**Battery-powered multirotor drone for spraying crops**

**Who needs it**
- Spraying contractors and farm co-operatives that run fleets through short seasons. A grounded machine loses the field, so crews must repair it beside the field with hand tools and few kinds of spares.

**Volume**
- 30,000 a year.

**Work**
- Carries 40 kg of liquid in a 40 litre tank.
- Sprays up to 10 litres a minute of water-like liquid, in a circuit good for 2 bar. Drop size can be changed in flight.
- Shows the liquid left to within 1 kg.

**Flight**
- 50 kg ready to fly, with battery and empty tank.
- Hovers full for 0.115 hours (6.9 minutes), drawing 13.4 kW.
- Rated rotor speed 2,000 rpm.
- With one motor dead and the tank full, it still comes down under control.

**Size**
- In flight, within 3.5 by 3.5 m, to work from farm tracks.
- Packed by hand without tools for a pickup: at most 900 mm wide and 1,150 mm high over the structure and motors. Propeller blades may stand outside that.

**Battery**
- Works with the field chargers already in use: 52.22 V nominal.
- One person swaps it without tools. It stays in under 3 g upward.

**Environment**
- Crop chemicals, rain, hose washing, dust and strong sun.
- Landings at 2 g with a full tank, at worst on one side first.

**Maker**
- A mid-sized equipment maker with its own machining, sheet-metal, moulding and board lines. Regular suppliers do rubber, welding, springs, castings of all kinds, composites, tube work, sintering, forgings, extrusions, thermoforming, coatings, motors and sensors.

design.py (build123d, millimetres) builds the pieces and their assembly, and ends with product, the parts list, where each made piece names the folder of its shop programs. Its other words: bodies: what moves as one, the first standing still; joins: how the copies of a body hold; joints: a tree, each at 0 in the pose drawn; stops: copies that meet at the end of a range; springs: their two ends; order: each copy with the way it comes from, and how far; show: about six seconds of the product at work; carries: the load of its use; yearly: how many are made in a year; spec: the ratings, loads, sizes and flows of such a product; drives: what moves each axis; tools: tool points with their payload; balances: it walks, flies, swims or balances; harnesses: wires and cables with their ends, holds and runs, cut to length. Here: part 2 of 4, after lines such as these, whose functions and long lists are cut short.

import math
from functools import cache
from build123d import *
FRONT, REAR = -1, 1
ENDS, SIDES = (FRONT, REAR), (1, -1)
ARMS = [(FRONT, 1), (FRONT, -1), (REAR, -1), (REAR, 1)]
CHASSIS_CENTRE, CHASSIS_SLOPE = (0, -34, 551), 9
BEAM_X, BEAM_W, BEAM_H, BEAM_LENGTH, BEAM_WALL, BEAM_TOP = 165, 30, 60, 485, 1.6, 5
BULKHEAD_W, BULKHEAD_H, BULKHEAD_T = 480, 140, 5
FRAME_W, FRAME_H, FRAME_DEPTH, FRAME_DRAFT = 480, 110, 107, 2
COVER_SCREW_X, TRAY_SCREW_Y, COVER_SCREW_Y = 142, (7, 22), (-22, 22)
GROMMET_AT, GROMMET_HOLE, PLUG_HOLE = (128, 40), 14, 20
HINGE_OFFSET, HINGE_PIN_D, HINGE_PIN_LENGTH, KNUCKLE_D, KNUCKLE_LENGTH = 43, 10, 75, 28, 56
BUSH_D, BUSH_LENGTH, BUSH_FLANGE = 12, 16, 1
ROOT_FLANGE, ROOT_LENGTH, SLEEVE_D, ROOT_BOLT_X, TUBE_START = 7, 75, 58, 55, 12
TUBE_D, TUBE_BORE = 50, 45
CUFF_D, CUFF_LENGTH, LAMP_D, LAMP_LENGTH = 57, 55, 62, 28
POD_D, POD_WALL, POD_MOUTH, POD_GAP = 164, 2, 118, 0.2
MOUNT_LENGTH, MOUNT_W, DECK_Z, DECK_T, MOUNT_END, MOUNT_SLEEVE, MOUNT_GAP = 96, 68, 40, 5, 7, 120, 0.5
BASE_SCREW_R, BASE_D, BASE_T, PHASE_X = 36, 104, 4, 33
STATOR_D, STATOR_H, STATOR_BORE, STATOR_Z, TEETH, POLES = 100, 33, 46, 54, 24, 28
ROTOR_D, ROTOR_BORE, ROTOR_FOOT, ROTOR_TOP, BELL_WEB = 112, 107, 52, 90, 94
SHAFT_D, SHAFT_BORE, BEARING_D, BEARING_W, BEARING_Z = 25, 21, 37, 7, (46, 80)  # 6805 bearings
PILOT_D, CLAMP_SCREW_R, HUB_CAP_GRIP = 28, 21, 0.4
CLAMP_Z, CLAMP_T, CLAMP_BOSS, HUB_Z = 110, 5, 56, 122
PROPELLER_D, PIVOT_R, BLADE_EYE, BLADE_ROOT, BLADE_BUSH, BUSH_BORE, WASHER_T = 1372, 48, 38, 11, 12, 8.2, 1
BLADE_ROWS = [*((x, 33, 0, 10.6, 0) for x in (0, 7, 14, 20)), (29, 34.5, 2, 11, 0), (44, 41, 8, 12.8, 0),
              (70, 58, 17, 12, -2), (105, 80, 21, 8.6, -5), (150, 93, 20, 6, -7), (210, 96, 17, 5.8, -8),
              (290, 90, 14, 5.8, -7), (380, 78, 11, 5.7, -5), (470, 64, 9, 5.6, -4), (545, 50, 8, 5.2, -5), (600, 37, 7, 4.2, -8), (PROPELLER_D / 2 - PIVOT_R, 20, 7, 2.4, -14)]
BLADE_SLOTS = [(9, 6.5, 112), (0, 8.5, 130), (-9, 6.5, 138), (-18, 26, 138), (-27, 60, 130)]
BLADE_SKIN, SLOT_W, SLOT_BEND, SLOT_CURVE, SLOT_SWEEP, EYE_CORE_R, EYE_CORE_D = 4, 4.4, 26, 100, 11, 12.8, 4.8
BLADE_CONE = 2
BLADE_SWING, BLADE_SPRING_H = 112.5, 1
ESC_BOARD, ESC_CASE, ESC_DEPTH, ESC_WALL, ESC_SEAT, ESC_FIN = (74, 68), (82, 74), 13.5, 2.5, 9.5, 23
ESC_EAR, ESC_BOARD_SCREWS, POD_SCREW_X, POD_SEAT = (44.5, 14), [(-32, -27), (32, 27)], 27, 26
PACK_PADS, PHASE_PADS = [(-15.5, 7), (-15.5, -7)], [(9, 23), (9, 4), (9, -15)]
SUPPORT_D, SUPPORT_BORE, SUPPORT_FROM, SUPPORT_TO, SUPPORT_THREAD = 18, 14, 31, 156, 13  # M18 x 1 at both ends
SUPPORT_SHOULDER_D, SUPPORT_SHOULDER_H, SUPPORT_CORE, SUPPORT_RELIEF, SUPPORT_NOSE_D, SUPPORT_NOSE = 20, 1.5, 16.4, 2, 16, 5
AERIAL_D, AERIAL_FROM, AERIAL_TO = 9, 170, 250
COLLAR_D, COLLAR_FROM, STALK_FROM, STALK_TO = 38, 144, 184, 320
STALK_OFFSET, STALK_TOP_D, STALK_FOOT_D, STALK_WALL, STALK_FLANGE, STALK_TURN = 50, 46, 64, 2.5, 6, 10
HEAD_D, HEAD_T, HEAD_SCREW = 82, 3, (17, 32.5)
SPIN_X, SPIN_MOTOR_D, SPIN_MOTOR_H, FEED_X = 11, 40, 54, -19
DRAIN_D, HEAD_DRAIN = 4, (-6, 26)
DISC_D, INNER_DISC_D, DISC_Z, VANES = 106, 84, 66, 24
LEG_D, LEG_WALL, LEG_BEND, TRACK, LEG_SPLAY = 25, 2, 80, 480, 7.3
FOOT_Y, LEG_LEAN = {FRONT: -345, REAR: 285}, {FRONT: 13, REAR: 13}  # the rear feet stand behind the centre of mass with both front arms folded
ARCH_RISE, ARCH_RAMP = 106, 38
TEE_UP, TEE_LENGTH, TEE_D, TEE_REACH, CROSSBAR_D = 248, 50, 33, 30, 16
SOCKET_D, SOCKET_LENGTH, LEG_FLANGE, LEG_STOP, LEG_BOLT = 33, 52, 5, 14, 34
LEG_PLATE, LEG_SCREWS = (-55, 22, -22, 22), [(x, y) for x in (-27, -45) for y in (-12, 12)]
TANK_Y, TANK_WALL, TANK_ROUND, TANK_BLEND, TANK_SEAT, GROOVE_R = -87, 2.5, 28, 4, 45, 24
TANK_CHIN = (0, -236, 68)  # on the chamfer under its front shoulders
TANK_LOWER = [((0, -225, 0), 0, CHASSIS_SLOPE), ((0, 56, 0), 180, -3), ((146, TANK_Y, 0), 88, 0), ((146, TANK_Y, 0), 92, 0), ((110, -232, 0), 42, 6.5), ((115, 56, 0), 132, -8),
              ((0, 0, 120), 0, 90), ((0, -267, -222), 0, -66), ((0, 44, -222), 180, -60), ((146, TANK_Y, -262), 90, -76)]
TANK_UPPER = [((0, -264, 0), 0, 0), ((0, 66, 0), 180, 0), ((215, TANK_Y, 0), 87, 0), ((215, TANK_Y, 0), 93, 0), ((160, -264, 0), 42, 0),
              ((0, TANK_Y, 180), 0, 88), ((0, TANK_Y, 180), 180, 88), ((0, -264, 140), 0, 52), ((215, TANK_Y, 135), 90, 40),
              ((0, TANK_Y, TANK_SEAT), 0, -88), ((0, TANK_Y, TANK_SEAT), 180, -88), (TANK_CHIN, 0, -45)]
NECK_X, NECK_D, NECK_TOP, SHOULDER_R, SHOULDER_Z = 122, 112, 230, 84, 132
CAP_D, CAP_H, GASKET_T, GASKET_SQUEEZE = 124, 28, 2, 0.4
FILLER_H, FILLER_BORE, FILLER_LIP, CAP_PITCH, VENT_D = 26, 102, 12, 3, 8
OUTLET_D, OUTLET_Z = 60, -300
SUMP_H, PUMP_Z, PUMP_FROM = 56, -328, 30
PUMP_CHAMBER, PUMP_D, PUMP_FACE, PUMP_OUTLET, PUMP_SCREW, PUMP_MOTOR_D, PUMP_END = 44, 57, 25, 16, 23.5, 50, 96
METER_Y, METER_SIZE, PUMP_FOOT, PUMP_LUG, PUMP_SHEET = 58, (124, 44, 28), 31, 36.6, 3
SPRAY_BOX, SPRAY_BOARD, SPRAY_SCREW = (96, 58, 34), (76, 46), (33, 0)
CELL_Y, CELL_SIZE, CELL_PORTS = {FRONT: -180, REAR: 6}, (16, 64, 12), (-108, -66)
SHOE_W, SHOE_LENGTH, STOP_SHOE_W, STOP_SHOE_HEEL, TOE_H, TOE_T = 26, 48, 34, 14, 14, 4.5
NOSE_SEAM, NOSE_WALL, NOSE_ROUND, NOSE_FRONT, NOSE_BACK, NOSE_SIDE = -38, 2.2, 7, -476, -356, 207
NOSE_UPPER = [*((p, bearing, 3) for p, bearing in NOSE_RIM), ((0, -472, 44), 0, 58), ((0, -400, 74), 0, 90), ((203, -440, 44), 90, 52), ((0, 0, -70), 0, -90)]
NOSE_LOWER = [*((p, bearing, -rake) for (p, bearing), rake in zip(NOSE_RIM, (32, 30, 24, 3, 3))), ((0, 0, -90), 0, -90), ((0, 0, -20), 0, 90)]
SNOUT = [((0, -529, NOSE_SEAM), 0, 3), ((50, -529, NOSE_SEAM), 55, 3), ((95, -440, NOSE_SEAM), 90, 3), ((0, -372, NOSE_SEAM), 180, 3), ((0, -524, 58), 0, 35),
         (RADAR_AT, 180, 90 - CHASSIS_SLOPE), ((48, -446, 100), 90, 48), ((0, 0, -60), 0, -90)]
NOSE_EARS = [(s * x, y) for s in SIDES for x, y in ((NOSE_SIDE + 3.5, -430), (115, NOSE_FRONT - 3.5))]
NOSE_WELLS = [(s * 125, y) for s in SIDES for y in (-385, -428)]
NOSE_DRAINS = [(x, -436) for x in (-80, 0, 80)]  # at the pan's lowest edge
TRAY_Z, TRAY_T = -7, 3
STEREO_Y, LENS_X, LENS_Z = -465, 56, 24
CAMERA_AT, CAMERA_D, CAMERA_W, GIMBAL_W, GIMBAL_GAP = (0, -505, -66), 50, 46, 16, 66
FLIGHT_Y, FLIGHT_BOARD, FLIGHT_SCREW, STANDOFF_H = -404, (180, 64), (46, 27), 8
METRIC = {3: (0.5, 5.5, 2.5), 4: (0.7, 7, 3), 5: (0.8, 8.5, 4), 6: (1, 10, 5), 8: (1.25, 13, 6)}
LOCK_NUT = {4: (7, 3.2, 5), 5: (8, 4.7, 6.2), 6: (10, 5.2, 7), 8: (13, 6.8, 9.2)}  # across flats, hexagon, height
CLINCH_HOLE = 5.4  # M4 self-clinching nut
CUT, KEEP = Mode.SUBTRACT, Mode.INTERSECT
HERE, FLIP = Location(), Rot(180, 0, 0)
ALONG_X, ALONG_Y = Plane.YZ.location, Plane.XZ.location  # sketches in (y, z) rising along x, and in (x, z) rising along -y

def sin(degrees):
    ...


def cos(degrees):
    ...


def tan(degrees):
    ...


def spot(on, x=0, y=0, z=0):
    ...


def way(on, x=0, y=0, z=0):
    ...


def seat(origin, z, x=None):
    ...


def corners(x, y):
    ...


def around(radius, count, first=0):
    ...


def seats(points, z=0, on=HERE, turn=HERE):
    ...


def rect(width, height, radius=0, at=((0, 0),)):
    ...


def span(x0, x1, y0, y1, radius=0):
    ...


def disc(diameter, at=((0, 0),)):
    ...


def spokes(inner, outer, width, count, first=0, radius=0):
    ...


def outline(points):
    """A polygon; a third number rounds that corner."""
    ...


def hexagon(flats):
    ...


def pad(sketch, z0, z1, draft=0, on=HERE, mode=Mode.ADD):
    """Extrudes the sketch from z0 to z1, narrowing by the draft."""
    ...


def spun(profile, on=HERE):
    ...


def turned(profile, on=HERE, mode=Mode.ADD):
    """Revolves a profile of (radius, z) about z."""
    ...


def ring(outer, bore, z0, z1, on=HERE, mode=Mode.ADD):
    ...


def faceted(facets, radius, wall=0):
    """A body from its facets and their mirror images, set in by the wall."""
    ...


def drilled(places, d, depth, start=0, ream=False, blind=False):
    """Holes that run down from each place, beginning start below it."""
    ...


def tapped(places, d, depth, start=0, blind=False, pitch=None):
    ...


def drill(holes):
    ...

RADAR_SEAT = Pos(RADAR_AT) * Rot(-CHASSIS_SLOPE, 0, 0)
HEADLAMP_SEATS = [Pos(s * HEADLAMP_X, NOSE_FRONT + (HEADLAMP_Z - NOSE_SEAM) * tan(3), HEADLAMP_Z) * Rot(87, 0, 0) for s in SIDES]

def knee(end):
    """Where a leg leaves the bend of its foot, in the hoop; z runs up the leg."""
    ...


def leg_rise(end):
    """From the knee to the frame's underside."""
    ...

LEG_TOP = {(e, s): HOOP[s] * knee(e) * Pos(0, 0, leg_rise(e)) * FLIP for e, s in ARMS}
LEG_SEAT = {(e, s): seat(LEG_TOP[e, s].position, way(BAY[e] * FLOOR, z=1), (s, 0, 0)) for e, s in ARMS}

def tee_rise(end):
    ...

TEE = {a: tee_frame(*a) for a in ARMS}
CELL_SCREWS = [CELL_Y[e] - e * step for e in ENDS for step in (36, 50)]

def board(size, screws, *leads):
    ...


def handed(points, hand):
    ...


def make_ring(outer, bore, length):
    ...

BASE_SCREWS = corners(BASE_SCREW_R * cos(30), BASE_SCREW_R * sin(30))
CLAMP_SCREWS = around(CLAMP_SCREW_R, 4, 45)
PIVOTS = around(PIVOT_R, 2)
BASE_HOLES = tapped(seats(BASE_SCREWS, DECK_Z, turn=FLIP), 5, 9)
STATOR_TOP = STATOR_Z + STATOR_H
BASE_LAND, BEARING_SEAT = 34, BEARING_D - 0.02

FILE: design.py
@cache
def make_motor_base(raw=False):
    r, low, high = BEARING_SEAT / 2, BEARING_Z[0] + BEARING_W, BEARING_Z[1]
    with BuildPart() as part:
        turned([(0, DECK_Z), (BASE_D / 2, DECK_Z), (BASE_D / 2 - 0.3, DECK_Z + BASE_T, 1), (25.4, DECK_Z + BASE_T, 1), (25, STATOR_Z), (0, STATOR_Z)])
        pad(disc(10, BASE_SCREWS), DECK_Z + 1, DECK_Z + 9, 3)
        pad(spokes(27.5, 46, 19, 6, radius=4), DECK_Z + BASE_T, DECK_Z, 3, mode=CUT)
        if raw:
            pad(disc(STATOR_BORE + 2), STATOR_Z, STATOR_TOP + 0.5, 1)
            pad(disc(BASE_LAND - 0.6), STATOR_TOP + 0.5, DECK_Z, 1.3, mode=CUT)
        else:
            turned([(0, STATOR_Z), (STATOR_BORE / 2 - 0.02, STATOR_Z), (STATOR_BORE / 2 - 0.02, STATOR_TOP - 0.5), (STATOR_BORE / 2 - 0.52, STATOR_TOP), (0, STATOR_TOP)])
            turned([(0, DECK_Z), (r + 0.5, DECK_Z), (r, DECK_Z + 0.5), (r, low), (BASE_LAND / 2, low), (BASE_LAND / 2, high), (r, high),
                    (r, STATOR_TOP - 0.5), (r + 0.5, STATOR_TOP), (0, STATOR_TOP)], mode=CUT)  # seats of two 6805 bearings
            drill(BASE_HOLES)
    return part.part


BELL_HOLES = tapped(seats(CLAMP_SCREWS, CLAMP_Z), 5, CLAMP_Z - BELL_WEB)


@cache
def make_rotor_bell(raw=False):
    stock, rim, lip = 0.4 * raw, ROTOR_D / 2, STATOR_TOP + 0.5
    spigot = [(ROTOR_BORE / 2 + 0.4, lip), (ROTOR_BORE / 2 + 0.6, ROTOR_TOP)] if raw else [(ROTOR_BORE / 2 - 0.02, lip), (ROTOR_BORE / 2 - 0.02, ROTOR_TOP)]
    with BuildPart() as part:
        turned([(0, STATOR_TOP - stock), (14.3, STATOR_TOP - stock), (14.7, BELL_WEB, 1), (50, BELL_WEB, 1.5), (50.5, lip), *spigot, (rim, ROTOR_TOP),
                (rim - 0.4, BELL_WEB + 3, 3), (18.4, BELL_WEB + 3), (18, CLAMP_Z), (0, CLAMP_Z)])
        pad(disc(11, CLAMP_SCREWS), BELL_WEB + 1, CLAMP_Z, 2)
        pad(spokes(31, 47, 17, 8, 22.5, 4), BELL_WEB, BELL_WEB + 3, 3, mode=CUT)
        if raw:
            pad(disc(SHAFT_D - 0.8), STATOR_TOP - stock, CLAMP_Z, 1.5, mode=CUT)
            pad(disc(3.9, CLAMP_SCREWS), CLAMP_Z, BELL_WEB + 2, 2, mode=CUT)
        else:
            drill(drilled([Pos(0, 0, CLAMP_Z)], SHAFT_D - 0.03, 30) + BELL_HOLES)
    return part.part


SHAFT_FOOT, SHAFT_TOP, CIRCLIP_T, CIRCLIP_BORE, WAVE_H = 42, CLAMP_Z + 4, 1.2, 23.9, 0.7
CIRCLIP_Z = BEARING_Z[0] - WAVE_H - CIRCLIP_T


@cache
def make_motor_shaft():
    r, head = SHAFT_D / 2, PILOT_D / 2 - 0.03
    with BuildPart() as part:
        turned([(SHAFT_BORE / 2, SHAFT_FOOT), (r - 0.5, SHAFT_FOOT), (r, SHAFT_FOOT + 0.5), (r, CLAMP_Z), (head, CLAMP_Z), (head, SHAFT_TOP), (SHAFT_BORE / 2, SHAFT_TOP)])
        ring(SHAFT_D + 1, CIRCLIP_BORE, CIRCLIP_Z, CIRCLIP_Z + CIRCLIP_T + 0.1, mode=CUT)  # groove of a DIN 471 circlip
    return part.part


@cache
def make_stator():
    with BuildPart() as part:
        ring(62, STATOR_BORE, STATOR_Z, STATOR_TOP)
        pad(spokes(30, 48.5, 4, TEETH), STATOR_Z, STATOR_TOP)
        ring(STATOR_D, STATOR_D - 4, STATOR_Z, STATOR_TOP)
        pad(spokes(47, 51, 2.4, TEETH, 180 / TEETH), STATOR_Z, STATOR_TOP, mode=CUT)
        pad(spokes(32, 47, 7.8, TEETH), STATOR_Z - 4, STATOR_TOP + 4)  # coils
    return part.part


@cache
def make_magnet_rotor():
    with BuildPart() as part:
        ring(ROTOR_D, ROTOR_BORE, ROTOR_FOOT, ROTOR_TOP)
        pad(spokes(STATOR_D / 2 + 0.5, ROTOR_BORE / 2 + 0.5, 9.5, POLES), STATOR_Z, STATOR_TOP)
    return part.part


CLAMP_H, BLADE_GAP = HUB_Z - CLAMP_Z, BLADE_SPRING_H + BLADE_ROOT + 2 * WASHER_T


@cache
def make_blade_clamp(raw=False):
    """One of two like halves; their bosses meet, and the blades swing between their ends."""
    stock, tip = 1 * raw, PIVOT_R + 17
    with BuildPart() as part:
        plan = outline([(tip, -15, 14), (tip, 15, 14), (0, 33, 40), (-tip, 15, 14), (-tip, -15, 14), (0, -33, 40)])
        pad(plan, 0, CLAMP_T + stock, 5)
        pad(disc(CLAMP_BOSS + 3.8 * stock), 1, CLAMP_H + stock, 4 * stock)
        if not raw:
            for holes in (disc(PILOT_D), disc(5.3, CLAMP_SCREWS), disc(8.1, PIVOTS)):
                pad(holes, 0, CLAMP_H, mode=CUT)
    return part.part


def blade_curves(row, hand):
    """The back and the face of one section, from the leading edge to the trailing edge."""
    x, chord, pitch, thick, lead = row
    curves, rise = [], max(x - BLADE_EYE / 2 - 1, 0) * tan(BLADE_CONE)
    foil = min(pitch / 7, 1)  # 0 in the flat neck, 1 in the aerofoil
    for side in SIDES:
        points = []
        for angle in range(0, 181, 20):
            u = chord / 2 * cos(angle)
            camber, fullness = 0.04 * chord * foil * sin(angle) ** 2, 1 + (1 - foil) * 0.5 * cos(angle) ** 2
            half = thick / 2 * sin(angle) * fullness * (1 + foil * (0.35 * cos(angle) - 0.07))
            points.append(Vector(x, hand * (lead + u * cos(pitch)), rise + u * sin(pitch) + camber + side * half))
        curves.append(Edge.make_spline(points, parameters=list(range(len(points)))))
    return curves


def blade_eye():
    r, h = BLADE_EYE / 2, BLADE_ROOT / 2
    return [(0, -h), (r - 0.1, -h), (r, 0), (r - 0.1, h), (0, h)]


BLADE_HOLES = drilled([Pos(0, 0, BLADE_ROOT / 2)], BLADE_BUSH + 0.2, BLADE_ROOT + 0.5)


@cache
def blade_loft(hand):
    return Solid.make_loft([Wire(blade_curves(row, hand)) for row in BLADE_ROWS])


def blade_slot(hand, lead, start, end):
    line = [(x, hand * (lead + max(x - SLOT_BEND, 0) * tan(SLOT_SWEEP))) for x in sorted({start, max(start, SLOT_BEND), end})]
    return outline([(x, y + s * SLOT_W / 2, SLOT_CURVE if start < x < end else 2) for s in SIDES for x, y in line[::s]])


@cache
def blade_cores(hand):
    """They leave the back as an even skin on ribs; the pivot hole is drilled through it."""
    low = -BLADE_ROOT / 2 - BLADE_SKIN
    with BuildPart() as cores:
        for slot in BLADE_SLOTS:
            pad(blade_slot(hand, *slot), 2 * low, -2 * low, 0.6)
        add(Pos(0, 0, -BLADE_SKIN) * blade_loft(hand), mode=KEEP)
        for pins in (disc(BLADE_BUSH - 0.5), disc(EYE_CORE_D, around(EYE_CORE_R, 11, 180 / 11)[2:-2])):
            pad(pins, low, BLADE_ROOT / 2 - BLADE_SKIN, 0.6)
    return cores.part


@cache
def make_blade(hand, raw=False):
    with BuildPart() as part:
        add(blade_loft(hand))
        turned(blade_eye(), Rot(0, 0, 180))
        add(blade_cores(hand), mode=CUT)
        drill([] if raw else BLADE_HOLES)
    return part.part


def make_blade_ccw(raw=False):
    return make_blade(1, raw)


def make_blade_cw(raw=False):
    return make_blade(-1, raw)


def make_blade_washer():
    return make_ring(BLADE_EYE - 6, BLADE_BUSH + 0.4, WASHER_T)


def make_blade_bush():
    return make_ring(BLADE_BUSH, BUSH_BORE, BLADE_GAP)


POD_SCREWS = [(s * POD_SCREW_X, 0) for s in SIDES]
ESC_HOLES = (drilled(seats(corners(*ESC_EAR), turn=FLIP), 3.4, 3) + tapped(seats(POD_SCREWS, POD_SEAT), 3, 7, blind=True)
             + tapped(seats(ESC_BOARD_SCREWS, ESC_SEAT, turn=FLIP), 3, 7.5, blind=True))
THERMAL_PAD, THERMAL_PAD_X = (30, 60), 8


@cache
def make_esc_case(raw=False):
    w, h = ESC_CASE
    with BuildPart() as part:
        pad(rect(w, h, 6), 0, ESC_DEPTH, 3)
        pad(rect(MOUNT_LENGTH + 2, 40, 4), 0, 3, 1.2)
        for fins in (rect(2.4, h - 8, 1, [(x, 0) for x in range(-18, 19, 9)]), rect(2.4, 40, 1, POD_SCREWS)):
            pad(fins, ESC_DEPTH - 1, ESC_FIN, 2)
        pad(disc(8, POD_SCREWS), ESC_DEPTH - 1, POD_SEAT, 2)
        pad(disc(9, ESC_BOARD_SCREWS), ESC_DEPTH - 1, ESC_FIN - 2, 2)
        pad(rect(w - 4, h - 4, 4), 0, ESC_DEPTH - ESC_WALL, 3, mode=CUT)
        pad(disc(10, [(x, -y) for x, y in PACK_PADS + PHASE_PADS]), ESC_SEAT, ESC_DEPTH - 1.5, 20, mode=CUT)  # clear of the soldered leads
        pad(disc(7, corners(*ESC_BOARD_SCREWS[1])), ESC_DEPTH - 1, ESC_SEAT, 3)
        drill([] if raw else ESC_HOLES)
    return part.part


@cache
def make_esc_board():
    return board(ESC_BOARD, [(x, -y) for x, y in ESC_BOARD_SCREWS], disc(4.4, PACK_PADS + PHASE_PADS))


@cache
def make_thermal_pad():
    with BuildPart() as part:
        pad(rect(*THERMAL_PAD, 2), 0, ESC_DEPTH - ESC_WALL - ESC_SEAT)
    return part.part


def pod_openings():
    """Where the motors and the mount's sleeve leave the pod; z is the cover's axis."""
    with BuildPart() as openings:
        pad(disc(POD_MOUTH), -POD_D / 2 - 5, POD_D / 2 + 5, on=ALONG_Y * Rot(0, 0, -90))
        pad(disc(SLEEVE_D + 2), -POD_D / 2 - 5, 0, on=ALONG_X * Rot(0, 0, -90))
        pad(outline([(-9, -5), (9, -5), (7, 41.5), (-7, 41.5)]), -POD_D / 2 - 5, 0, on=ALONG_X)
    return openings.part


def ball(radius, on=HERE):
    return on * Solid.make_sphere(radius)


@cache
def make_pod_cover():
    r, floor = POD_D / 2, MOUNT_W / 2 + POD_SEAT
    poles_on_motors = Rot(90, 0, 0) * Rot(0, 0, -90)
    with BuildPart() as room:
        add(ball(r - POD_WALL, poles_on_motors))
        pad(disc(11.5, POD_SCREWS), r, floor, 1, mode=CUT)
    with BuildPart() as part:
        add(ball(r, poles_on_motors))
        add([room.part, pod_openings()], mode=CUT)
        split(bisect_by=Plane.XY.offset(POD_GAP), keep=Keep.TOP)
        pad(disc(8, POD_SCREWS), r, floor + 2, 1, mode=CUT)
        pad(disc(3.5, POD_SCREWS), floor + 2, floor, 1, mode=CUT)
        pad(rect(30, 3.5, 1.5, [(0, y) for y in (-26, -18, 18, 26)]), r - 12, r, 1, mode=CUT)  # cooling slots
    return part.part


SUPPORT_SEAT, SUPPORT_LENGTH = DECK_Z - SUPPORT_FROM, SUPPORT_TO - SUPPORT_FROM + SUPPORT_NOSE


@cache
def make_support_tube():
    """Its shoulder draws up on the motor mount, its nose in the stalk collar or aerial holder."""
    with BuildPart() as part:
        ring(SUPPORT_NOSE_D, SUPPORT_BORE, 0, SUPPORT_LENGTH)
        ring(SUPPORT_CORE, SUPPORT_BORE, 0, SUPPORT_SEAT)
        ring(SUPPORT_D, SUPPORT_BORE, 0, SUPPORT_SEAT - SUPPORT_RELIEF)
        ring(SUPPORT_D, SUPPORT_BORE, SUPPORT_SEAT, SUPPORT_LENGTH - SUPPORT_NOSE)
        ring(SUPPORT_SHOULDER_D, SUPPORT_BORE, SUPPORT_SEAT, SUPPORT_SEAT + SUPPORT_SHOULDER_H)
    return part.part


HOLDER_H = AERIAL_FROM - COLLAR_FROM
HOLDER_HOLES = tapped([FLIP], SUPPORT_D, SUPPORT_THREAD, pitch=1) + tapped([Pos(0, 0, HOLDER_H)], 8, 4, pitch=1)


@cache
def make_aerial_holder(raw=False):
    with BuildPart() as part:
        turned([(8.45, 0), (16, 0), (15.8, 3), (12.4, 4), (11.8, 17), (7, HOLDER_H), (3.3, HOLDER_H), (3.4, HOLDER_H - 4), (5, HOLDER_H - 4), (7.4, 17), (8.2, 17)])
        drill([] if raw else HOLDER_HOLES)
    return part.part


# Atomizer: z points down
COLLAR_H, COLLAR_STUD, COLLAR_STEP, COLLAR_CUP = STALK_FROM - COLLAR_FROM, 11, 22, 17
STALK_H = STALK_TO - STALK_FROM
STALK_SLANT = Rot(0, math.degrees(math.atan2(STALK_OFFSET, STALK_H)), 0)
STALK_TOP = STALK_SLANT.inverse()
STALK_FOOT = STALK_TOP * Pos(STALK_OFFSET, 0, STALK_H)
STALK_HOLES = drilled([STALK_TOP * FLIP], SUPPORT_D + 0.3, 3) + tapped(seats(corners(*HEAD_SCREW), on=STALK_FOOT), 3, STALK_FLANGE)
SPIN_SCREWS = [(SPIN_X, s * 14) for s in SIDES]
SPIN_LEAD = (SPIN_X + 2, 0)


@cache
def make_stalk_collar():
    r, stud, end = COLLAR_D / 2, SUPPORT_D / 2, COLLAR_H + COLLAR_STUD
    with BuildPart() as part:
        turned([(stud, 0), (r - 1, 0), (r, 1), (r, COLLAR_STEP), (r - 2, COLLAR_STEP + 2), (r - 2, COLLAR_H), (stud, COLLAR_H), (stud, end - 0.7), (stud - 0.7, end),
                (SUPPORT_BORE / 2, end), (SUPPORT_BORE / 2, COLLAR_CUP), (stud - 0.5, COLLAR_CUP), (stud - 0.5, SUPPORT_THREAD + 1), (stud, SUPPORT_THREAD + 1)])
    return part.part


def stalk_cone(wall, top):
    length = math.hypot(STALK_OFFSET, STALK_H)
    flare = (STALK_FOOT_D - STALK_TOP_D) / 2 / length
    with BuildPart() as cone:
        turned([(0, -20), (STALK_TOP_D / 2 - 20 * flare - wall, -20), (STALK_FOOT_D / 2 + 20 * flare - wall, length + 20), (0, length + 20)])
        split(bisect_by=Plane(STALK_TOP).offset(top), keep=Keep.TOP)
    return cone.part


@cache
def make_atomizer_stalk(raw=False):
    """A slanted cone that houses the valve; its flange takes the head."""
    with BuildPart() as flange:
        with BuildSketch(Plane(STALK_FOOT)):
            Circle(HEAD_D / 2)
        with BuildSketch(Plane(STALK_FOOT * Pos(-STALK_FLANGE * STALK_OFFSET / STALK_H, 0, -STALK_FLANGE))):
            Circle(HEAD_D / 2 - 0.1)
        loft()
    with BuildPart() as part:
        add(stalk_cone(0, 0))
        split(bisect_by=Plane(STALK_FOOT).offset(-1), keep=Keep.BOTTOM)
        add(flange.part)
        add(stalk_cone(STALK_WALL, 3), mode=CUT)
        drill([] if raw else STALK_HOLES)
    return part.part


HEAD_HOLES = tapped([Pos(FEED_X, 0, 0) * FLIP], 10, 8, pitch=1)


@cache
def make_atomizer_head(raw=False):
    """Closes the stalk, carries the motor, and leads the liquid from the valve onto the disc."""
    feed = [(FEED_X, 0)]
    with BuildPart() as part:
        pad(disc(HEAD_D), 0, HEAD_T, 1)
        pad(disc(15, feed), 1, DISC_Z - 6, 1)
        pad(disc(9, feed), 0, DISC_Z - 6, 0.8, mode=CUT)
        for holes in (disc(3.5, corners(*HEAD_SCREW) + SPIN_SCREWS), disc(10, [SPIN_LEAD]), disc(DRAIN_D, [(HEAD_DRAIN[0], s * HEAD_DRAIN[1]) for s in SIDES])):
            pad(holes, HEAD_T, 0, 1, mode=CUT)
        drill([] if raw else HEAD_HOLES)
    return part.part


def flatted(diameter, flat):
    with BuildSketch() as drawn:
        Circle(diameter / 2)
        add(span(flat, diameter, -diameter, diameter), mode=CUT)
    return drawn.sketch


@cache
def make_inner_disc():
    with BuildPart() as part:
        pad(disc(INNER_DISC_D), 2, 0, 1)
        pad(disc(12), 1, -3, 1)
        pad(spokes(24, INNER_DISC_D / 2 - 1, 1.2, VANES), 1, -3, 1)
        pad(flatted(6.1, 2.55), -3, 2, mode=CUT)
    return part.part


@cache
def make_outer_disc():
    """Its ring of teeth breaks up the sheet of liquid that leaves the vanes."""
    with BuildPart() as part:
        turned([(0, 2), (DISC_D / 2, 2), (DISC_D / 2, 4), (26, 4), (23, 13), (21, 13), (20.5, 4), (6.1, 4), (6, 6), (0, 6)])
        pad(spokes(DISC_D / 2 - 6, DISC_D / 2 - 2, 1.6, 36), 3, -3, 1)
        pad(flatted(6.1, 2.55), 2, 6, mode=CUT)
    return part.part


# Landing gear
def hoop_path():
    """The centre line's corners in (y, z), from the front leg's top to the rear leg's."""
    halves = []
    for e in ENDS:
        turn = 90 + LEG_LEAN[e] + ARCH_RAMP
        top, foot = spot(knee(e), z=leg_rise(e) - LEG_STOP), spot(knee(e), z=-LEG_BEND * tan(turn / 2))
        halves.append([top, foot, Vector(0, foot.Y - e * (ARCH_RISE - foot.Z) / tan(ARCH_RAMP), ARCH_RISE)])
    return halves[0] + halves[1][::-1]


HOOP_HOLES = drilled([knee(e) * Pos(0, -LEG_D / 2, z) * ALONG_Y for e in ENDS for z in (leg_rise(e) - LEG_BOLT, tee_rise(e))], 5.2, LEG_D)


@cache
def make_landing_hoop():
    with BuildPart() as part:
        with BuildLine() as path:
            FilletPolyline(*hoop_path(), radius=LEG_BEND)
        with BuildSketch(Plane(hoop_path()[0], x_dir=(1, 0, 0), z_dir=way(knee(FRONT), z=-1))):
            Circle(LEG_D / 2)
            Circle(LEG_D / 2 - LEG_WALL, mode=CUT)
        sweep(path=path.wire())
        drill(HOOP_HOLES)
    return part.part


def leg_face(end, side):
    return LEG_TOP[end, side].inverse() * LEG_SEAT[end, side]


LEG_BOLT_SEAT = SOCKET_D / 2 + (SOCKET_LENGTH - LEG_BOLT + 4) * tan(1)


def leg_bracket_holes(end, side):
    return drilled(seats(LEG_SCREWS, on=leg_face(end, side), turn=FLIP), 5.5, LEG_FLANGE) + drilled([Pos(0, -18, LEG_BOLT) * ALONG_Y], 5.2, 36)


@cache
def make_leg_bracket(end, side, raw=False):
    """A socket along the leg, on a slanted flange that is screwed under the frame."""
    face = leg_face(end, side)
    shift = Pos(0, 0, LEG_FLANGE / way(face, z=1).Z)
    heel, toe = spot(face, z=SOCKET_LENGTH / 2), spot(face, LEG_PLATE[0] + 4, 0, LEG_FLANGE - 1)
    inward, reach = seat((heel.X, heel.Y, 0), (0, 0, 1), (toe.X - heel.X, toe.Y - heel.Y, 0)), math.hypot(toe.X - heel.X, toe.Y - heel.Y)
    with BuildPart() as gusset:
        pad(span(0, reach + 5, -3, 3), -16, SOCKET_LENGTH, 1, inward)
        pad(outline([(5, 0), (reach, toe.Z - 6), (reach, toe.Z - 1), (5, SOCKET_LENGTH - 10)]), -5, 5, on=inward * ALONG_Y, mode=KEEP)
    with BuildPart() as part:
        turned([(0, -12), (SOCKET_D / 2 + (SOCKET_LENGTH + 12) * tan(1), -12), (SOCKET_D / 2, SOCKET_LENGTH, 1), (0, SOCKET_LENGTH)])
        add(gusset.part)
        split(bisect_by=Plane(face).offset(1), keep=Keep.TOP)
        plate = span(*LEG_PLATE, 12).face()
        loft([face * plate, shift * face * Face(plate.outer_wire().offset_2d(-0.15))], ruled=True)
        pad(disc(LEG_D - 0.6), SOCKET_LENGTH, -12, 1.3, mode=CUT)
        if not raw:
            pad(disc(LEG_D + 0.2), LEG_STOP, SOCKET_LENGTH, mode=CUT)
            drill(leg_bracket_holes(end, side))
    return part.part


def make_front_leg_bracket_a(raw=False):
    return make_leg_bracket(*ARMS[0], raw)


def make_front_leg_bracket_b(raw=False):
    return make_leg_bracket(*ARMS[1], raw)


def make_rear_leg_bracket_a(raw=False):
    return make_leg_bracket(*ARMS[2], raw)


def make_rear_leg_bracket_b(raw=False):
    return make_leg_bracket(*ARMS[3], raw)


TEE_EAR = CROSSBAR_D / 2 + 3.5
TEE_BOLT = Pos(TEE_REACH, -TEE_EAR, 0) * ALONG_Y
COLLAR_BOLT = Pos(0, -TEE_D / 2, 0) * ALONG_Y
TEE_HOLES = drilled([TEE_BOLT], 4.3, 2 * TEE_EAR) + drilled([COLLAR_BOLT], 4.3, TEE_D)


def tee_section():
    with BuildSketch() as section:
        Circle(TEE_D / 2)
        add(span(0, TEE_REACH + 10, -TEE_EAR, TEE_EAR, 2))
        Circle(LEG_D / 2 + 0.1, mode=CUT)
        add(span(0, TEE_REACH, -5.75, 5.75), mode=CUT)
        add(span(TEE_D / 2, TEE_REACH + 12, -CROSSBAR_D / 2 - 0.1, CROSSBAR_D / 2 + 0.1, 0.8), mode=CUT)
    return section.sketch


TEE_RELIEFS = [[(TEE_REACH + 22, s * 15.5), (15, s * 15.5, 6), (15, s * (TEE_LENGTH / 2 + 12), 6), (TEE_REACH + 22, s * (TEE_LENGTH / 2 + 12))] for s in SIDES]


@cache
def make_tee_clamp():
    with BuildPart() as part:
        pad(tee_section(), -TEE_LENGTH / 2, TEE_LENGTH / 2)
        for relief in TEE_RELIEFS:
            pad(outline(relief), -TEE_D, TEE_D, on=ALONG_Y, mode=CUT)
        drill(TEE_HOLES)
    return part.part


CROSSBAR_SPAN = 2 * spot(TEE[FRONT, 1], TEE_REACH).X
CROSSBAR_LENGTH, CROSSBAR_WALL = CROSSBAR_SPAN + 22, 1.5
CROSSBAR_HOLES = drilled([Pos(s * CROSSBAR_SPAN / 2, -CROSSBAR_D / 2, 0) * ALONG_Y for s in SIDES], 4.5, CROSSBAR_D)


@cache
def make_crossbar():
    with BuildPart() as part:
        ring(CROSSBAR_D, CROSSBAR_D - 2 * CROSSBAR_WALL, -CROSSBAR_LENGTH / 2, CROSSBAR_LENGTH / 2, ALONG_X * Rot(0, 0, 90))
        drill(CROSSBAR_HOLES)
    return part.part


# Tank and pumps
TANK_HOLES = drilled([Pos(0, TANK_Y, OUTLET_Z) * FLIP], 21.4, 8)  # the strainer's mouth fills it

def tank_body(wall, neck_top=NECK_TOP):
    r = NECK_D / 2 - wall
    neck = [(0, SHOULDER_Z), (r, SHOULDER_Z), (r, neck_top + wall), (0, neck_top + wall)]
    outlet = [(0, OUTLET_Z + wall), (OUTLET_D / 2 - wall, OUTLET_Z + wall), (OUTLET_D / 2 - wall, -200), (0, -200)]
    with BuildPart() as body:
        add(faceted(TANK_LOWER, TANK_ROUND, wall))
        for more in (faceted(TANK_UPPER, TANK_ROUND, wall), ball(SHOULDER_R - wall, Pos(NECK_X, TANK_Y, SHOULDER_Z)), spun(neck, Pos(NECK_X, TANK_Y, 0)), spun(outlet, Pos(0, TANK_Y, 0))):
            add(more)
            fillet(body.edges(Select.NEW), TANK_BLEND + wall)
        r, ends = GROOVE_R + wall, (-190, 0)
        groove = Pos(0, TANK_LOWER[0][0][1] - GROOVE_R + 5, 0) * Rot(-CHASSIS_SLOPE, 0, -90)
        turned([(0, ends[0] - r), (r, ends[0] - r, r - 1), (r, ends[1] + r, r - 1), (0, ends[1] + r)], groove, CUT)
    return body.part


@cache
def make_tank():
    with BuildPart() as part:
        add(tank_body(0))
        add(tank_body(TANK_WALL), mode=CUT)
        split(bisect_by=Plane.XY.offset(NECK_TOP - FILLER_H), keep=Keep.BOTTOM)
        drill(TANK_HOLES)
    return part.part


SHOE_H = TANK_SEAT + (TANK_Y - CELL_Y[FRONT]) * tan(2) - BEAM_H / 2 - CELL_SIZE[2]
SHOE_HOLES, SHOE_SINK, SUNK_HEAD = drilled([Pos(0, 0, SHOE_H)], 4.3, SHOE_H), 9.8, 8.96  # head of ISO 10642 M4


def shoe_section(toe=False):
    y = STOP_SHOE_HEEL if toe else SHOE_LENGTH / 2
    front = [(-y, SHOE_H + y * tan(2), 1.5), (-y, 3, 1)]
    if toe:
        chin = TANK_CHIN[1] - CELL_Y[FRONT] + TANK_CHIN[2] - BEAM_H / 2 - CELL_SIZE[2]  # y + z along the tank's chamfer
        bend, back, top = (chin - SHOE_H) / (1 - tan(2)), TOE_T * cos(45), SHOE_H + TOE_H
        front = [(bend, chin - bend, TANK_ROUND - 4), (chin - top, top, 1.5), (chin - top - back, top - back, 1.5), (chin - 2 * back - 3, 3, TANK_ROUND), (-SHOE_LENGTH / 2, 3)]
    return outline([(-6, 0), (6, 0), (y, 2, 1), (y, SHOE_H - y * tan(2), 1.5), *front])


@cache
def make_scale_shoe(toe=False):
    """Spreads a load cell's force under the tank's sloping shoulder."""
    width = STOP_SHOE_W if toe else SHOE_W
    with BuildPart() as part:
        pad(shoe_section(toe), -width / 2, width / 2, on=ALONG_X)
        drill(SHOE_HOLES)
        turned([(0, SHOE_H - SHOE_SINK / 2), (SHOE_SINK / 2 + 1, SHOE_H + 1), (0, SHOE_H + 1)], mode=CUT)
    return part.part


def make_stop_shoe():
    """A front shoe: its toe keeps the tank from sliding down the chassis, so that the cells carry all of it."""
    return make_scale_shoe(True)


@cache
def make_filler_neck(raw=False):
    """Welded onto the tank; it has the cap's thread and the gasket's seat."""
    r, stock, spigot, foot = NECK_D / 2, 0.2 * raw, NECK_D / 2 - TANK_WALL - 0.2, -FILLER_H - 6
    with BuildPart() as part:
        turned([(FILLER_BORE / 2, 0), (r - 2.2, 0), (r - 2, -FILLER_LIP), (r + stock, -FILLER_LIP - 2), (r + 2 * stock, -FILLER_H), (spigot, -FILLER_H), (spigot - 0.1, foot), (FILLER_BORE / 2 + 0.4, foot)])
    return part.part


CAP_ROOF = GASKET_T - GASKET_SQUEEZE
CAP_TOP, CAP_CROWN, CAP_FOOT = CAP_ROOF + 3, CAP_ROOF + 8, CAP_ROOF + 3 - CAP_H


@cache
def make_tank_cap(raw=False):
    r, core = CAP_D / 2 - 3.2, (NECK_D - CAP_PITCH) / 2
    bore = [(core + 0.2, CAP_FOOT)] if raw else [(core + 0.1, 1 - FILLER_LIP), (NECK_D / 2, 1 - FILLER_LIP), (NECK_D / 2, CAP_FOOT)]
    with BuildPart() as part:
        turned([(r, CAP_FOOT), (r - 0.5, CAP_TOP, 2), (16, CAP_TOP), (14, CAP_CROWN), (VENT_D / 2, CAP_CROWN), (VENT_D / 2, CAP_CROWN - 3), (12, CAP_CROWN - 3), (14, CAP_ROOF), (core - 0.05, CAP_ROOF), *bore])
        pad(spokes(r - 1.5, CAP_D / 2, 3, 12, 15, 1.2), CAP_FOOT, CAP_TOP - 2, 1)
    return part.part


def make_cap_gasket():
    return make_ring(NECK_D - CAP_PITCH, FILLER_BORE - 6, GASKET_T)


SUMP_TOP = OUTLET_Z - PUMP_Z
SUMP_FOOT = SUMP_TOP - SUMP_H
SUMP_HOLES = drilled([seat((s * (OUTLET_D / 2 + 1), 0, 0), (s, 0, 0)) for s in SIDES], 20, 9) + tapped([Pos(0, 0, SUMP_FOOT) * FLIP], 24, 10, pitch=2)


@cache
def make_sump(raw=False):
    r = OUTLET_D / 2
    with BuildPart() as part:
        turned([(r, SUMP_TOP), (r - 3, SUMP_TOP), (r - 4, SUMP_FOOT + 3, 1), (15, SUMP_FOOT + 3), (14.8, SUMP_FOOT + 10), (10.9, SUMP_FOOT + 10), (10.7, SUMP_FOOT), (r - 1, SUMP_FOOT, 3)], Rot(0, 0, 90))
        drill([] if raw else SUMP_HOLES)
    return part.part


PUMP_SCREWS = corners(PUMP_SCREW, PUMP_SCREW)
PUMP_SPOUT = METER_Y - METER_SIZE[1] / 2 + 10
SPOUT, SPOUT_BORE = ALONG_X * Pos(0, PUMP_OUTLET, 0), [(0, PUMP_CHAMBER / 2 - 2), (3.4, PUMP_CHAMBER / 2 - 2), (3.7, PUMP_SPOUT), (0, PUMP_SPOUT)]


@cache
def make_pump_casing():
    """Inlet on the axis, outlet along x, and the groove of a 48 x 2 O-ring in its face."""
    r, bore, face = PUMP_D / 2, PUMP_CHAMBER / 2, PUMP_FACE
    with BuildPart() as part:
        turned([(6.8, -5), (9.9, -5), (10, 0), (12, 0), (12.2, 8), (r - 3, 8, 2), (r - 1, PUMP_OUTLET), (r - 1.2, face), (26.4, face), (26.3, face - 1.5), (23.7, face - 1.5), (23.6, face),
                (bore, face), (bore - 0.3, 11), (7.1, 11)], Rot(0, 0, 180))
        pad(spokes(r - 2, PUMP_LUG, 8, 4, 45, 3.5), PUMP_OUTLET, face, 1)
        turned([(0, bore + 1), (6, bore + 1), (6, PUMP_SPOUT - 0.5), (5.5, PUMP_SPOUT), (0, PUMP_SPOUT)], SPOUT)
        pad(disc(2.4, PUMP_SCREWS), face, PUMP_OUTLET, 0.5, mode=CUT)
        turned(SPOUT_BORE, SPOUT, CUT)
    return part.part


@cache
def make_pump_wall():
    """Parts the wet side from the motor, and holds the impeller's spindle."""
    with BuildPart() as part:
        pad(disc(PUMP_D), 0, 2, 1)
        pad(spokes(20, PUMP_LUG, 8, 4, 45, 3.5), 0, 2, 2)
        pad(disc(9), 1, 8, 1)
        pad(disc(3.96), 0, 6, mode=CUT)
        pad(disc(3.3, PUMP_SCREWS), 0, 2, 1, mode=CUT)
    return part.part


IMPELLER_Z, MAGNET_Z, MAGNET_T, MAGNET_D, MAGNET_BORE = 11.6, 20.5, 4, 32, 14
SPINDLE_PROFILE = [(0, -10), (1.7, -10), (2, -9.7), (2, -1), (4.2, -1), (4.2, 0), (2, 0), (2, 5.2), (1.7, 5.5), (0, 5.5)]


@cache
def make_pump_spindle():
    """Knurled into the pump's wall; its collar takes the magnets' pull."""
    with BuildPart() as part:
        turned(SPINDLE_PROFILE)
    return part.part


@cache
def make_impeller_bush():
    face = PUMP_FACE - 1.05
    with BuildPart() as part:
        turned([(2.1, face - 8), (3.5, face - 8), (3.5, face - 1.5), (5, face - 1.5), (5, face), (2.1, face)])
    return part.part


@cache
def make_impeller_magnet():
    """Its countersink and two notches lock it in the impeller."""
    r, back = MAGNET_BORE / 2, MAGNET_Z + MAGNET_T
    with BuildPart() as part:
        turned([(r, MAGNET_Z), (MAGNET_D / 2, MAGNET_Z), (MAGNET_D / 2, back), (r + 2, back), (r, back - 2)])
        pad(spokes(MAGNET_D / 2 - 1.5, MAGNET_D, 4, 2, 90), MAGNET_Z, back, mode=CUT)
    return part.part


@cache
def make_impeller():
    back = MAGNET_Z + MAGNET_T
    with BuildPart() as part:
        pad(disc(PUMP_CHAMBER - 4), MAGNET_Z, MAGNET_Z - 2, 2)
        pad(spokes(7, PUMP_CHAMBER / 2 - 2.5, 1.8, 6), MAGNET_Z - 1, IMPELLER_Z, 1)
        pad(disc(10), MAGNET_Z - 1, 16.5, 1)
        pad(disc(MAGNET_D + 4), MAGNET_Z - 1, back, 1)
        pad(disc(12), back, back - 1, 3, mode=CUT)
        pad(disc(5), IMPELLER_Z, back, mode=CUT)
        add([make_impeller_magnet(), make_impeller_bush()], mode=CUT)
    return part.part


PUMP_FEET = [(s * (PUMP_FROM + z), 0) for s in SIDES for z in (48, 80)]
METER_FEET = [(s * 25, METER_Y) for s in SIDES]
SPRAY_FEET = [(s * SPRAY_SCREW[0], METER_Y + 58) for s in SIDES]


@cache
def make_pump_bracket():
    half = [(40, 36, 6), (62, -12, 6), (120, -12, 6), (120, 14, 6), (62, 70, 10), (44, METER_Y + 70, 6)]
    with BuildPart() as part:
        pad(outline(half + handed(half, -1)[::-1]), -PUMP_SHEET, 0)
        for holes in (disc(4.5, PUMP_FEET + METER_FEET), disc(3, SPRAY_FEET), rect(60, 32, 8, [(0, METER_Y + 30)])):
            pad(holes, -PUMP_SHEET, 0, mode=CUT)
    return part.part


SPRAY_BOSSES = [(s * SPRAY_SCREW[0], 0) for s in SIDES]
SPRAY_DRAIN = [(0, 6 - SPRAY_BOX[1] / 2)]
LID_SCREWS = [(s * (SPRAY_BOX[0] / 2 - 4.5), 0) for s in SIDES]
SPRAY_PORTS = [(x, 0) for x in (-20, 0, 20)]
LEAD_PADS = [(7.2 - 4.8 * k, 3) for k in range(4)]


@cache
def make_spray_box():
    w, d, h = SPRAY_BOX
    with BuildPart() as part:
        pad(rect(w, d, 6), h, 0, 1)
        pad(rect(w - 4, d - 4, 4), h, 2, 1, mode=CUT)
        pad(disc(7, SPRAY_BOSSES), 1, 5, 1)
        pad(disc(7, LID_SCREWS), 1, h, 0.5)
        pad(disc(2.4, LID_SCREWS), h, h - 10, 0.5, mode=CUT)
        pad(disc(4, LID_SCREWS), 0, h - 12, 1, mode=CUT)
        pad(disc(3.5, SPRAY_BOSSES), 5, 0, 1, mode=CUT)
        pad(disc(3.5, SPRAY_DRAIN), 2, 0, 1, mode=CUT)
    return part.part


@cache
def make_spray_box_lid():
    with BuildPart() as part:
        pad(rect(*SPRAY_BOX[:2], 6), 0, 2, 1)
        pad(disc(3.3, LID_SCREWS), 0, 2, 1, mode=CUT)
        pad(disc(GROMMET_HOLE, SPRAY_PORTS), 0, 2, mode=CUT)
    return part.part


@cache
def make_spray_board():
    return board(SPRAY_BOARD, SPRAY_BOSSES, disc(1.6, LEAD_PADS))


# Nose
RADAR_SCREWS = around(30, 3, 90)
HEADLAMP_SCREWS = [(-6, y) for y in (-24, 24)]
NOSE_HOLES = (drilled(seats(RADAR_SCREWS, on=RADAR_SEAT), 4.5, 3) + drilled([RADAR_SEAT], 16, 3)
              + drilled([p for lamp in HEADLAMP_SEATS for p in seats(HEADLAMP_SCREWS, on=lamp)], 3.4, 3) + drilled([p * Pos(0, 10, 0) for p in HEADLAMP_SEATS], 10, 3))


def nose_body(wall):
    with BuildPart() as body:
        add(faceted(NOSE_UPPER, NOSE_ROUND, wall))
        add(faceted(SNOUT, NOSE_ROUND, wall))
    return body.part


def nose_notches():
    """Open to the rim: the way to the frame, the camera's bay, and the snout's raked chin."""
    low = NOSE_SEAM - 5
    with BuildPart() as notches:
        pad(outline([(-168, low), (168, low), (163, 46, 5), (-163, 46, 5)]), -NOSE_BACK - 5, 12 - NOSE_BACK, on=ALONG_Y)
        pad(outline([(-41, low), (41, low), (38, 2, 4), (-38, 2, 4)]), 490, 540, on=ALONG_Y)
        pad(outline([(NOSE_FRONT - 2, low), (-540, 6), (-540, low)]), -100, 100, on=ALONG_X)
    return notches.part


def lens_windows():
    with BuildPart() as windows:
        pad(disc(20, [(s * LENS_X, LENS_Z) for s in SIDES]), 560, 490, 0.6, ALONG_Y)
    return windows.part


@cache
def make_nose_shell(raw=False):
    with BuildPart() as part:
        add(nose_body(0))
        for ears in (rect(9, 18, 2, NOSE_EARS[0::2]), rect(18, 9, 2, NOSE_EARS[1::2])):
            pad(ears, NOSE_SEAM - 1, NOSE_SEAM + 2.5, 1)
        pad(disc(8.4, NOSE_EARS), NOSE_SEAM - 1, NOSE_SEAM + 8, 1)
        add(nose_body(NOSE_WALL), mode=CUT)
        split(bisect_by=Plane.XY.offset(NOSE_SEAM), keep=Keep.TOP)
        add([nose_notches(), lens_windows()], mode=CUT)
        pad(disc(2.4, NOSE_EARS), NOSE_SEAM, NOSE_SEAM + 7, 0.5, mode=CUT)
        drill([] if raw else NOSE_HOLES)
    return part.part


@cache
def nose_drains():
    floor = NOSE_LOWER[-2][0][2]
    with BuildPart() as drains:
        pad(disc(DRAIN_D, NOSE_DRAINS), floor, floor + NOSE_WALL, 1)
    return drains.part


@cache
def make_nose_pan():
    floor, top = NOSE_LOWER[-2][0][2], TRAY_Z - TRAY_T
    with BuildPart() as part:
        add(faceted(NOSE_LOWER, NOSE_ROUND))
        pad(disc(11, NOSE_EARS), NOSE_SEAM + 1, NOSE_SEAM - 3, 2)
        add(faceted(NOSE_LOWER, NOSE_ROUND, NOSE_WALL), mode=CUT)
        split(bisect_by=Plane.XY.offset(NOSE_SEAM), keep=Keep.BOTTOM)
        pad(disc(15.4, NOSE_WELLS), floor + 1, top, 1)
        pad(disc(11, NOSE_WELLS), floor, top - 3, 1, mode=CUT)
        pad(disc(4.6, NOSE_WELLS), top - 3, top, 1, mode=CUT)
        pad(disc(3.3, NOSE_EARS), NOSE_SEAM - 3, NOSE_SEAM, 1, mode=CUT)
        add(nose_drains(), mode=CUT)
    return part.part


FLIGHT_SCREWS = [(x, FLIGHT_Y + y) for x, y in corners(*FLIGHT_SCREW)]
STEREO_SCREWS = [(s * 50, STEREO_Y) for s in SIDES]
CAMERA_SCREWS = [(s * 16, CAMERA_AT[1]) for s in SIDES]
TRAY_BACK, TRAY_TAB, TRAY_TAB_TOP, BEND_R = -(BEAM_LENGTH / 2 + BULKHEAD_T + FRAME_DEPTH), (124, 160), 31, 3


def tray_plan():
    """The flat of the tray, up to where its two tabs bend."""
    back = TRAY_BACK - TRAY_T - BEND_R
    half = [(34, -518, 4), (34, -482, 3), (70, -478, 3), (76, -462, 3), (TRAY_TAB[1], -440, 6), (TRAY_TAB[1], back), (TRAY_TAB[0], back), (TRAY_TAB[0], back - 8, 3)]
    with BuildSketch() as plan:
        add(outline(half + handed(half, -1)[::-1]))
        for holes in (disc(CLINCH_HOLE, NOSE_WELLS), disc(4.2, FLIGHT_SCREWS), disc(3.4, STEREO_SCREWS + CAMERA_SCREWS), rect(70, 50, 8, [(0, FLIGHT_Y)])):
            add(holes, mode=CUT)
    return plan.sketch


@cache
def make_nose_tray():
    low, inner, start = TRAY_Z - TRAY_T, TRAY_BACK - TRAY_T, TRAY_BACK - 8
    tab = outline([(start, low), (TRAY_BACK, low, BEND_R + TRAY_T), (TRAY_BACK, TRAY_TAB_TOP), (inner, TRAY_TAB_TOP), (inner, TRAY_Z, BEND_R), (start, TRAY_Z)])
    with BuildPart() as part:
        pad(tray_plan(), low, TRAY_Z)
        for s in SIDES:
            pad(tab, s * TRAY_TAB[0], s * TRAY_TAB[1], on=ALONG_X)
        pad(disc(4.5, [(s * COVER_SCREW_X, z) for s in SIDES for z in TRAY_SCREW_Y]), -TRAY_BACK, -inner, on=ALONG_Y, mode=CUT)
    return part.part


CHEEK_W, CHEEK_DROP, CHEEK_ROUND, GIMBAL_SCREW = 40, 20, 14, 11
CHEEK_TOP = TRAY_Z - TRAY_T - CAMERA_AT[2]
GIMBAL_SCREWS = [(s * GIMBAL_SCREW, 0) for s in SIDES]


@cache
def make_camera_bracket():
    x, top = GIMBAL_GAP / 2, CHEEK_TOP
    half = [(x, top - TRAY_T, BEND_R), (x, -CHEEK_DROP), (x + TRAY_T, -CHEEK_DROP), (x + TRAY_T, top, BEND_R + TRAY_T)]
    with BuildPart() as part:
        pad(outline(half + handed(half, -1)[::-1]), -CHEEK_W / 2, CHEEK_W / 2, on=ALONG_Y)
        fillet(part.edges().filter_by(Axis.X).group_by(Axis.Z)[0], CHEEK_ROUND)
        pad(disc(3, [(u, 0) for u, _ in CAMERA_SCREWS]), top - TRAY_T, top, mode=CUT)
        for holes in (disc(3.4, GIMBAL_SCREWS), disc(8)):
            pad(holes, x, x + TRAY_T, on=ALONG_X, mode=CUT)
    return part.part


@cache
def make_flight_board():
    return board(FLIGHT_BOARD, corners(*FLIGHT_SCREW))


AVIONICS_HOLES = drilled(seats(corners(*FLIGHT_SCREW), turn=FLIP), 3.4, 3)


@cache
def make_avionics_cover(raw=False):
    x, depth = FLIGHT_SCREW[0], FLIGHT_BOARD[1]
    with BuildPart() as part:
        pad(rect(2 * x + 10, depth, 4), 0, 3, 3)
        pad(rect(2 * x - 8, depth - 2, 5), 1, 11, 3)
        pad(rect(2.4, depth - 10, 1, [(u, 0) for u in range(-32, 33, 8)]), 10, 18, 2)
        pad(rect(2 * x - 12, depth - 6, 3), 0, 9, 3, mode=CUT)
        drill([] if raw else AVIONICS_HOLES)
    return part.part


# Bought units
def male(d, z0, z1, pitch=None, on=HERE):
    return {"male": True, "d": d, "pitch": pitch or METRIC[d][0], "from": list(spot(on, z=z0)), "to": list(spot(on, z=z1))}


def threads(holes):
    return [dict(male(h["d"], 0, -h["depth"], h["pitch"], h["at"]), male=False) for h in holes if h["pitch"]]


@cache
def make_screw(d, length):
    """ISO 4762."""
    pitch, head, key = METRIC[d]
    with BuildPart() as part:
        turned([(0, -length), (d / 2 - 0.6 * pitch, -length), (d / 2, 0.6 * pitch - length), (d / 2, 0), (head / 2, 0), (head / 2, 0.9 * d), (head / 2 - 0.1 * d, d), (0, d)])
        pad(hexagon(key), 0.45 * d, d, mode=CUT)
    return part.part


@cache
def make_sunk_screw(length):
    """ISO 10642 M4."""
    with BuildPart() as part:
        turned([(0, -length), (1.6, -length), (2, 0.4 - length), (2, 2 - SUNK_HEAD / 2), (SUNK_HEAD / 2, 0), (0, 0)])
        pad(hexagon(2.5), -1.8, 0, mode=CUT)
    return part.part


@cache
def make_tapping_screw(length):
    with BuildPart() as part:
        turned([(0, -length), (0.3, -length), (1.45, 2.3 - length), (1.45, 0), (2.75, 0), (2.75, 1.4), (1.8, 2.4), (0, 2.4)])
        pad(hexagon(2), 1.1, 2.4, mode=CUT)
    return part.part


@cache
def make_lock_nut(d):
    """ISO 10511."""
    flats, body, height = LOCK_NUT[d]
    with BuildPart() as part:
        pad(hexagon(flats), 0, body)
        pad(disc(0.94 * flats), body, height, 18)
        pad(disc(d), 0, height, mode=CUT)
    return part.part


@cache
def make_clinch_nut():
    with BuildPart() as part:
        ring(7.9, 4, 0, 2)
        ring(CLINCH_HOLE, 4, -0.9, 0)
    return part.part


@cache
def make_stalk_nut():
    with BuildPart() as part:
        pad(hexagon(24), 0, 5)
        pad(disc(SUPPORT_D), 0, 5, mode=CUT)
    return part.part


@cache
def make_rod(d, z0, z1):
    with BuildPart() as part:
        pad(disc(d), z0, z1)
        chamfer(part.edges().filter_by(GeomType.CIRCLE), 0.4)
    return part.part


@cache
def make_circlip():
    """DIN 471."""
    with BuildPart() as part:
        pad(disc(30, [(-1, 0)]), 0, CIRCLIP_T)
        pad(span(10, 16.4, -5.5, 5.5, 2), 0, CIRCLIP_T)
        for holes in (disc(CIRCLIP_BORE), span(0, 18, -1, 1), disc(2, [(14, s * 3.2) for s in SIDES])):
            pad(holes, 0, CIRCLIP_T, mode=CUT)
    return part.part


@cache
def make_hinge_bush():
    with BuildPart() as part:
        ring(BUSH_D, HINGE_PIN_D + 0.02, -BUSH_LENGTH, 0)
        ring(18, HINGE_PIN_D + 0.02, 0, BUSH_FLANGE)
    return part.part


@cache
def make_grommet(hole, wall):
    r = hole / 2
    with BuildPart() as part:
        turned([(r - 2, 1.5), (r + 2, 1.5, 1), (r + 2, 0), (r, 0), (r, -wall), (r + 1, -wall), (r, -wall - 1.5), (r - 2, -wall - 1.5)])
    return part.part


@cache
def make_arm_lamp():
    with BuildPart() as part:
        turned([(TUBE_D / 2 + 0.05, 0), (LAMP_D / 2, 0, 3), (LAMP_D / 2, LAMP_LENGTH, 3), (TUBE_D / 2 + 0.05, LAMP_LENGTH)])
    return part.part


@cache
def make_radio_aerial():
    with BuildPart() as part:
        turned([(0, -4), (4, -4), (4, 0), (6, 0), (AERIAL_D / 2, 10), (AERIAL_D / 2 - 0.5, AERIAL_TO - AERIAL_FROM, 3), (0, AERIAL_TO - AERIAL_FROM)])
    return part.part


SPIN_MOTOR_HOLES = tapped(seats([(0, y) for _, y in SPIN_SCREWS], HEAD_T, turn=FLIP), 3, 7)


@cache
def make_atomizer_motor():
    r, end = SPIN_MOTOR_D / 2, HEAD_T + SPIN_MOTOR_H
    with BuildPart() as part:
        turned([(0, HEAD_T), (r, HEAD_T), (r, end - 10), (r - 1, end - 9), (r - 1, end, 2), (4.05, end), (4.05, 20), (0, 20)])
        drill(SPIN_MOTOR_HOLES)
    return part.part


@cache
def make_atomizer_shaft():
    with BuildPart() as part:
        pad(disc(8), 20, DISC_Z - 3)
        pad(flatted(6, 2.5), DISC_Z - 3, DISC_Z + 5.5)
        pad(disc(5), DISC_Z + 5.5, DISC_Z + 14)
    return part.part


@cache
def make_solenoid_valve():
    with BuildPart() as part:
        turned([(2.5, 7), (5, 7), (5, 0), (9, 0), (9, -28, 2), (3, -28), (3, -30), (2.5, -30)])
    return part.part


@cache
def make_hub_cap():
    """A blanking plug: it keeps rain and wash water out of an upper motor's hollow shaft."""
    r, grip = PILOT_D / 2, (PILOT_D + HUB_CAP_GRIP) / 2
    with BuildPart() as part:
        turned([(0, 2), (r + 1.5, 2, 1), (r + 1.5, 0), (grip, 0), (grip, -6), (r - 1, -8), (r - 3, -8), (r - 3, 0), (0, 0)])
    return part.part


@cache
def make_breather():
    """A duckbill valve: it lets air into the tank, and no liquid out."""
    r = VENT_D / 2
    with BuildPart() as part:
        turned([(2, 1.5), (r + 2, 1.5, 1), (r + 2, 0), (r, 0), (r, -3), (r + 0.8, -3), (r - 0.5, -5), (1, -12), (0.2, -12), (2, -5)])
    return part.part


@cache
def make_strainer():
    with BuildPart() as part:
        turned([(0, -14), (13, -14), (15, -3), (18, -3), (18, 0), (12, 0), (12, 10), (10.5, 10), (10.5, SUMP_H + 2), (9.5, SUMP_H + 2), (9.5, 0), (0, 0)])
        pad(spokes(8, 12, 5, 8), 14, SUMP_H - 5, mode=CUT)
    return part.part


MOTOR_FACE = PUMP_FACE + 2
PUMP_MOTOR_HOLES = tapped([seat((0, s * PUMP_FOOT, abs(x) - PUMP_FROM), (0, s, 0)) for s in SIDES for x, _ in PUMP_FEET[:2]], 4, 8)


@cache
def make_pump_motor():
    r = PUMP_MOTOR_D / 2
    with BuildPart() as part:
        turned([(0, MOTOR_FACE), (PUMP_D / 2, MOTOR_FACE), (PUMP_D / 2, MOTOR_FACE + 10), (r, MOTOR_FACE + 13), (r, PUMP_END, 5), (0, PUMP_END)])
        pad(spokes(20, PUMP_LUG, 8, 4, 45, 3.5), MOTOR_FACE, MOTOR_FACE + 3)
        pad(rect(10, 2 * PUMP_FOOT), 42, 86)
        turned([(0, MOTOR_FACE), (18, MOTOR_FACE), (18, MOTOR_FACE + 11), (4.05, MOTOR_FACE + 11), (4.05, 80), (0, 80)], mode=CUT)
        drill(PUMP_MOTOR_HOLES + drilled(seats(PUMP_SCREWS, MOTOR_FACE + 3), 3.3, 3))
    return part.part


@cache
def make_pump_rotor():
    """The motor's shaft with its driving magnet."""
    z = MOTOR_FACE + 0.5
    with BuildPart() as part:
        turned([(MAGNET_BORE / 2, z), (MAGNET_D / 2, z), (MAGNET_D / 2, z + 9), (4, z + 9), (4, 80), (0, 80), (0, z + 6.5), (MAGNET_BORE / 2, z + 6.5)])
    return part.part


METER_X, METER_OUT = PUMP_FROM + PUMP_OUTLET, 8
METER_HOLES = tapped(seats([(x, 0) for x, _ in METER_FEET], -PUMP_FOOT, turn=FLIP), 4, 8)


@cache
def make_flow_meter():
    w, d, h = METER_SIZE
    with BuildPart() as part:
        pad(rect(w, d, 6), -h / 2, h / 2)
        pad(rect(66, 20, 4), -PUMP_FOOT, 0)
        inlets = [(s * METER_X, 0) for s in SIDES]
        pad(disc(12.25, inlets), d / 2 - 10, d / 2, on=ALONG_Y, mode=CUT)
        pad(disc(7, inlets), -METER_OUT - 4, d / 2, on=ALONG_Y, mode=CUT)
        for s in SIDES:
            pad(disc(14, [(METER_OUT, 0)]), s * METER_X + s * 8, s * (w / 2 + 8), on=ALONG_X)
            pad(disc(6, [(METER_OUT, 0)]), s * METER_X, s * (w / 2 + 8), on=ALONG_X, mode=CUT)
        drill(METER_HOLES)
    return part.part


CELL_HOLES = tapped([Pos(0, 0, CELL_SIZE[2])], 4, 9)


@cache
def make_load_cell():
    """A bending beam, screwed down at one end and loaded at the other."""
    w, length, h = CELL_SIZE
    with BuildPart() as part:
        pad(outline([(-8, 1), (28, 1), (28, 0), (length - 8, 0), (length - 8, 6), (28, 6), (28, h), (-8, h)]), -w / 2, w / 2, on=ALONG_X)
        pad(rect(18, 6, 2.9, [(16, 6.5)]), -w / 2, w / 2, on=ALONG_X, mode=CUT)
        pad(disc(4.5, [(0, y - CELL_Y[FRONT]) for y in CELL_SCREWS[:2]]), 0, h, mode=CUT)
        drill(CELL_HOLES)
    return part.part


SOCKET_DEPTH, SOCKET_TOP = 28, 42
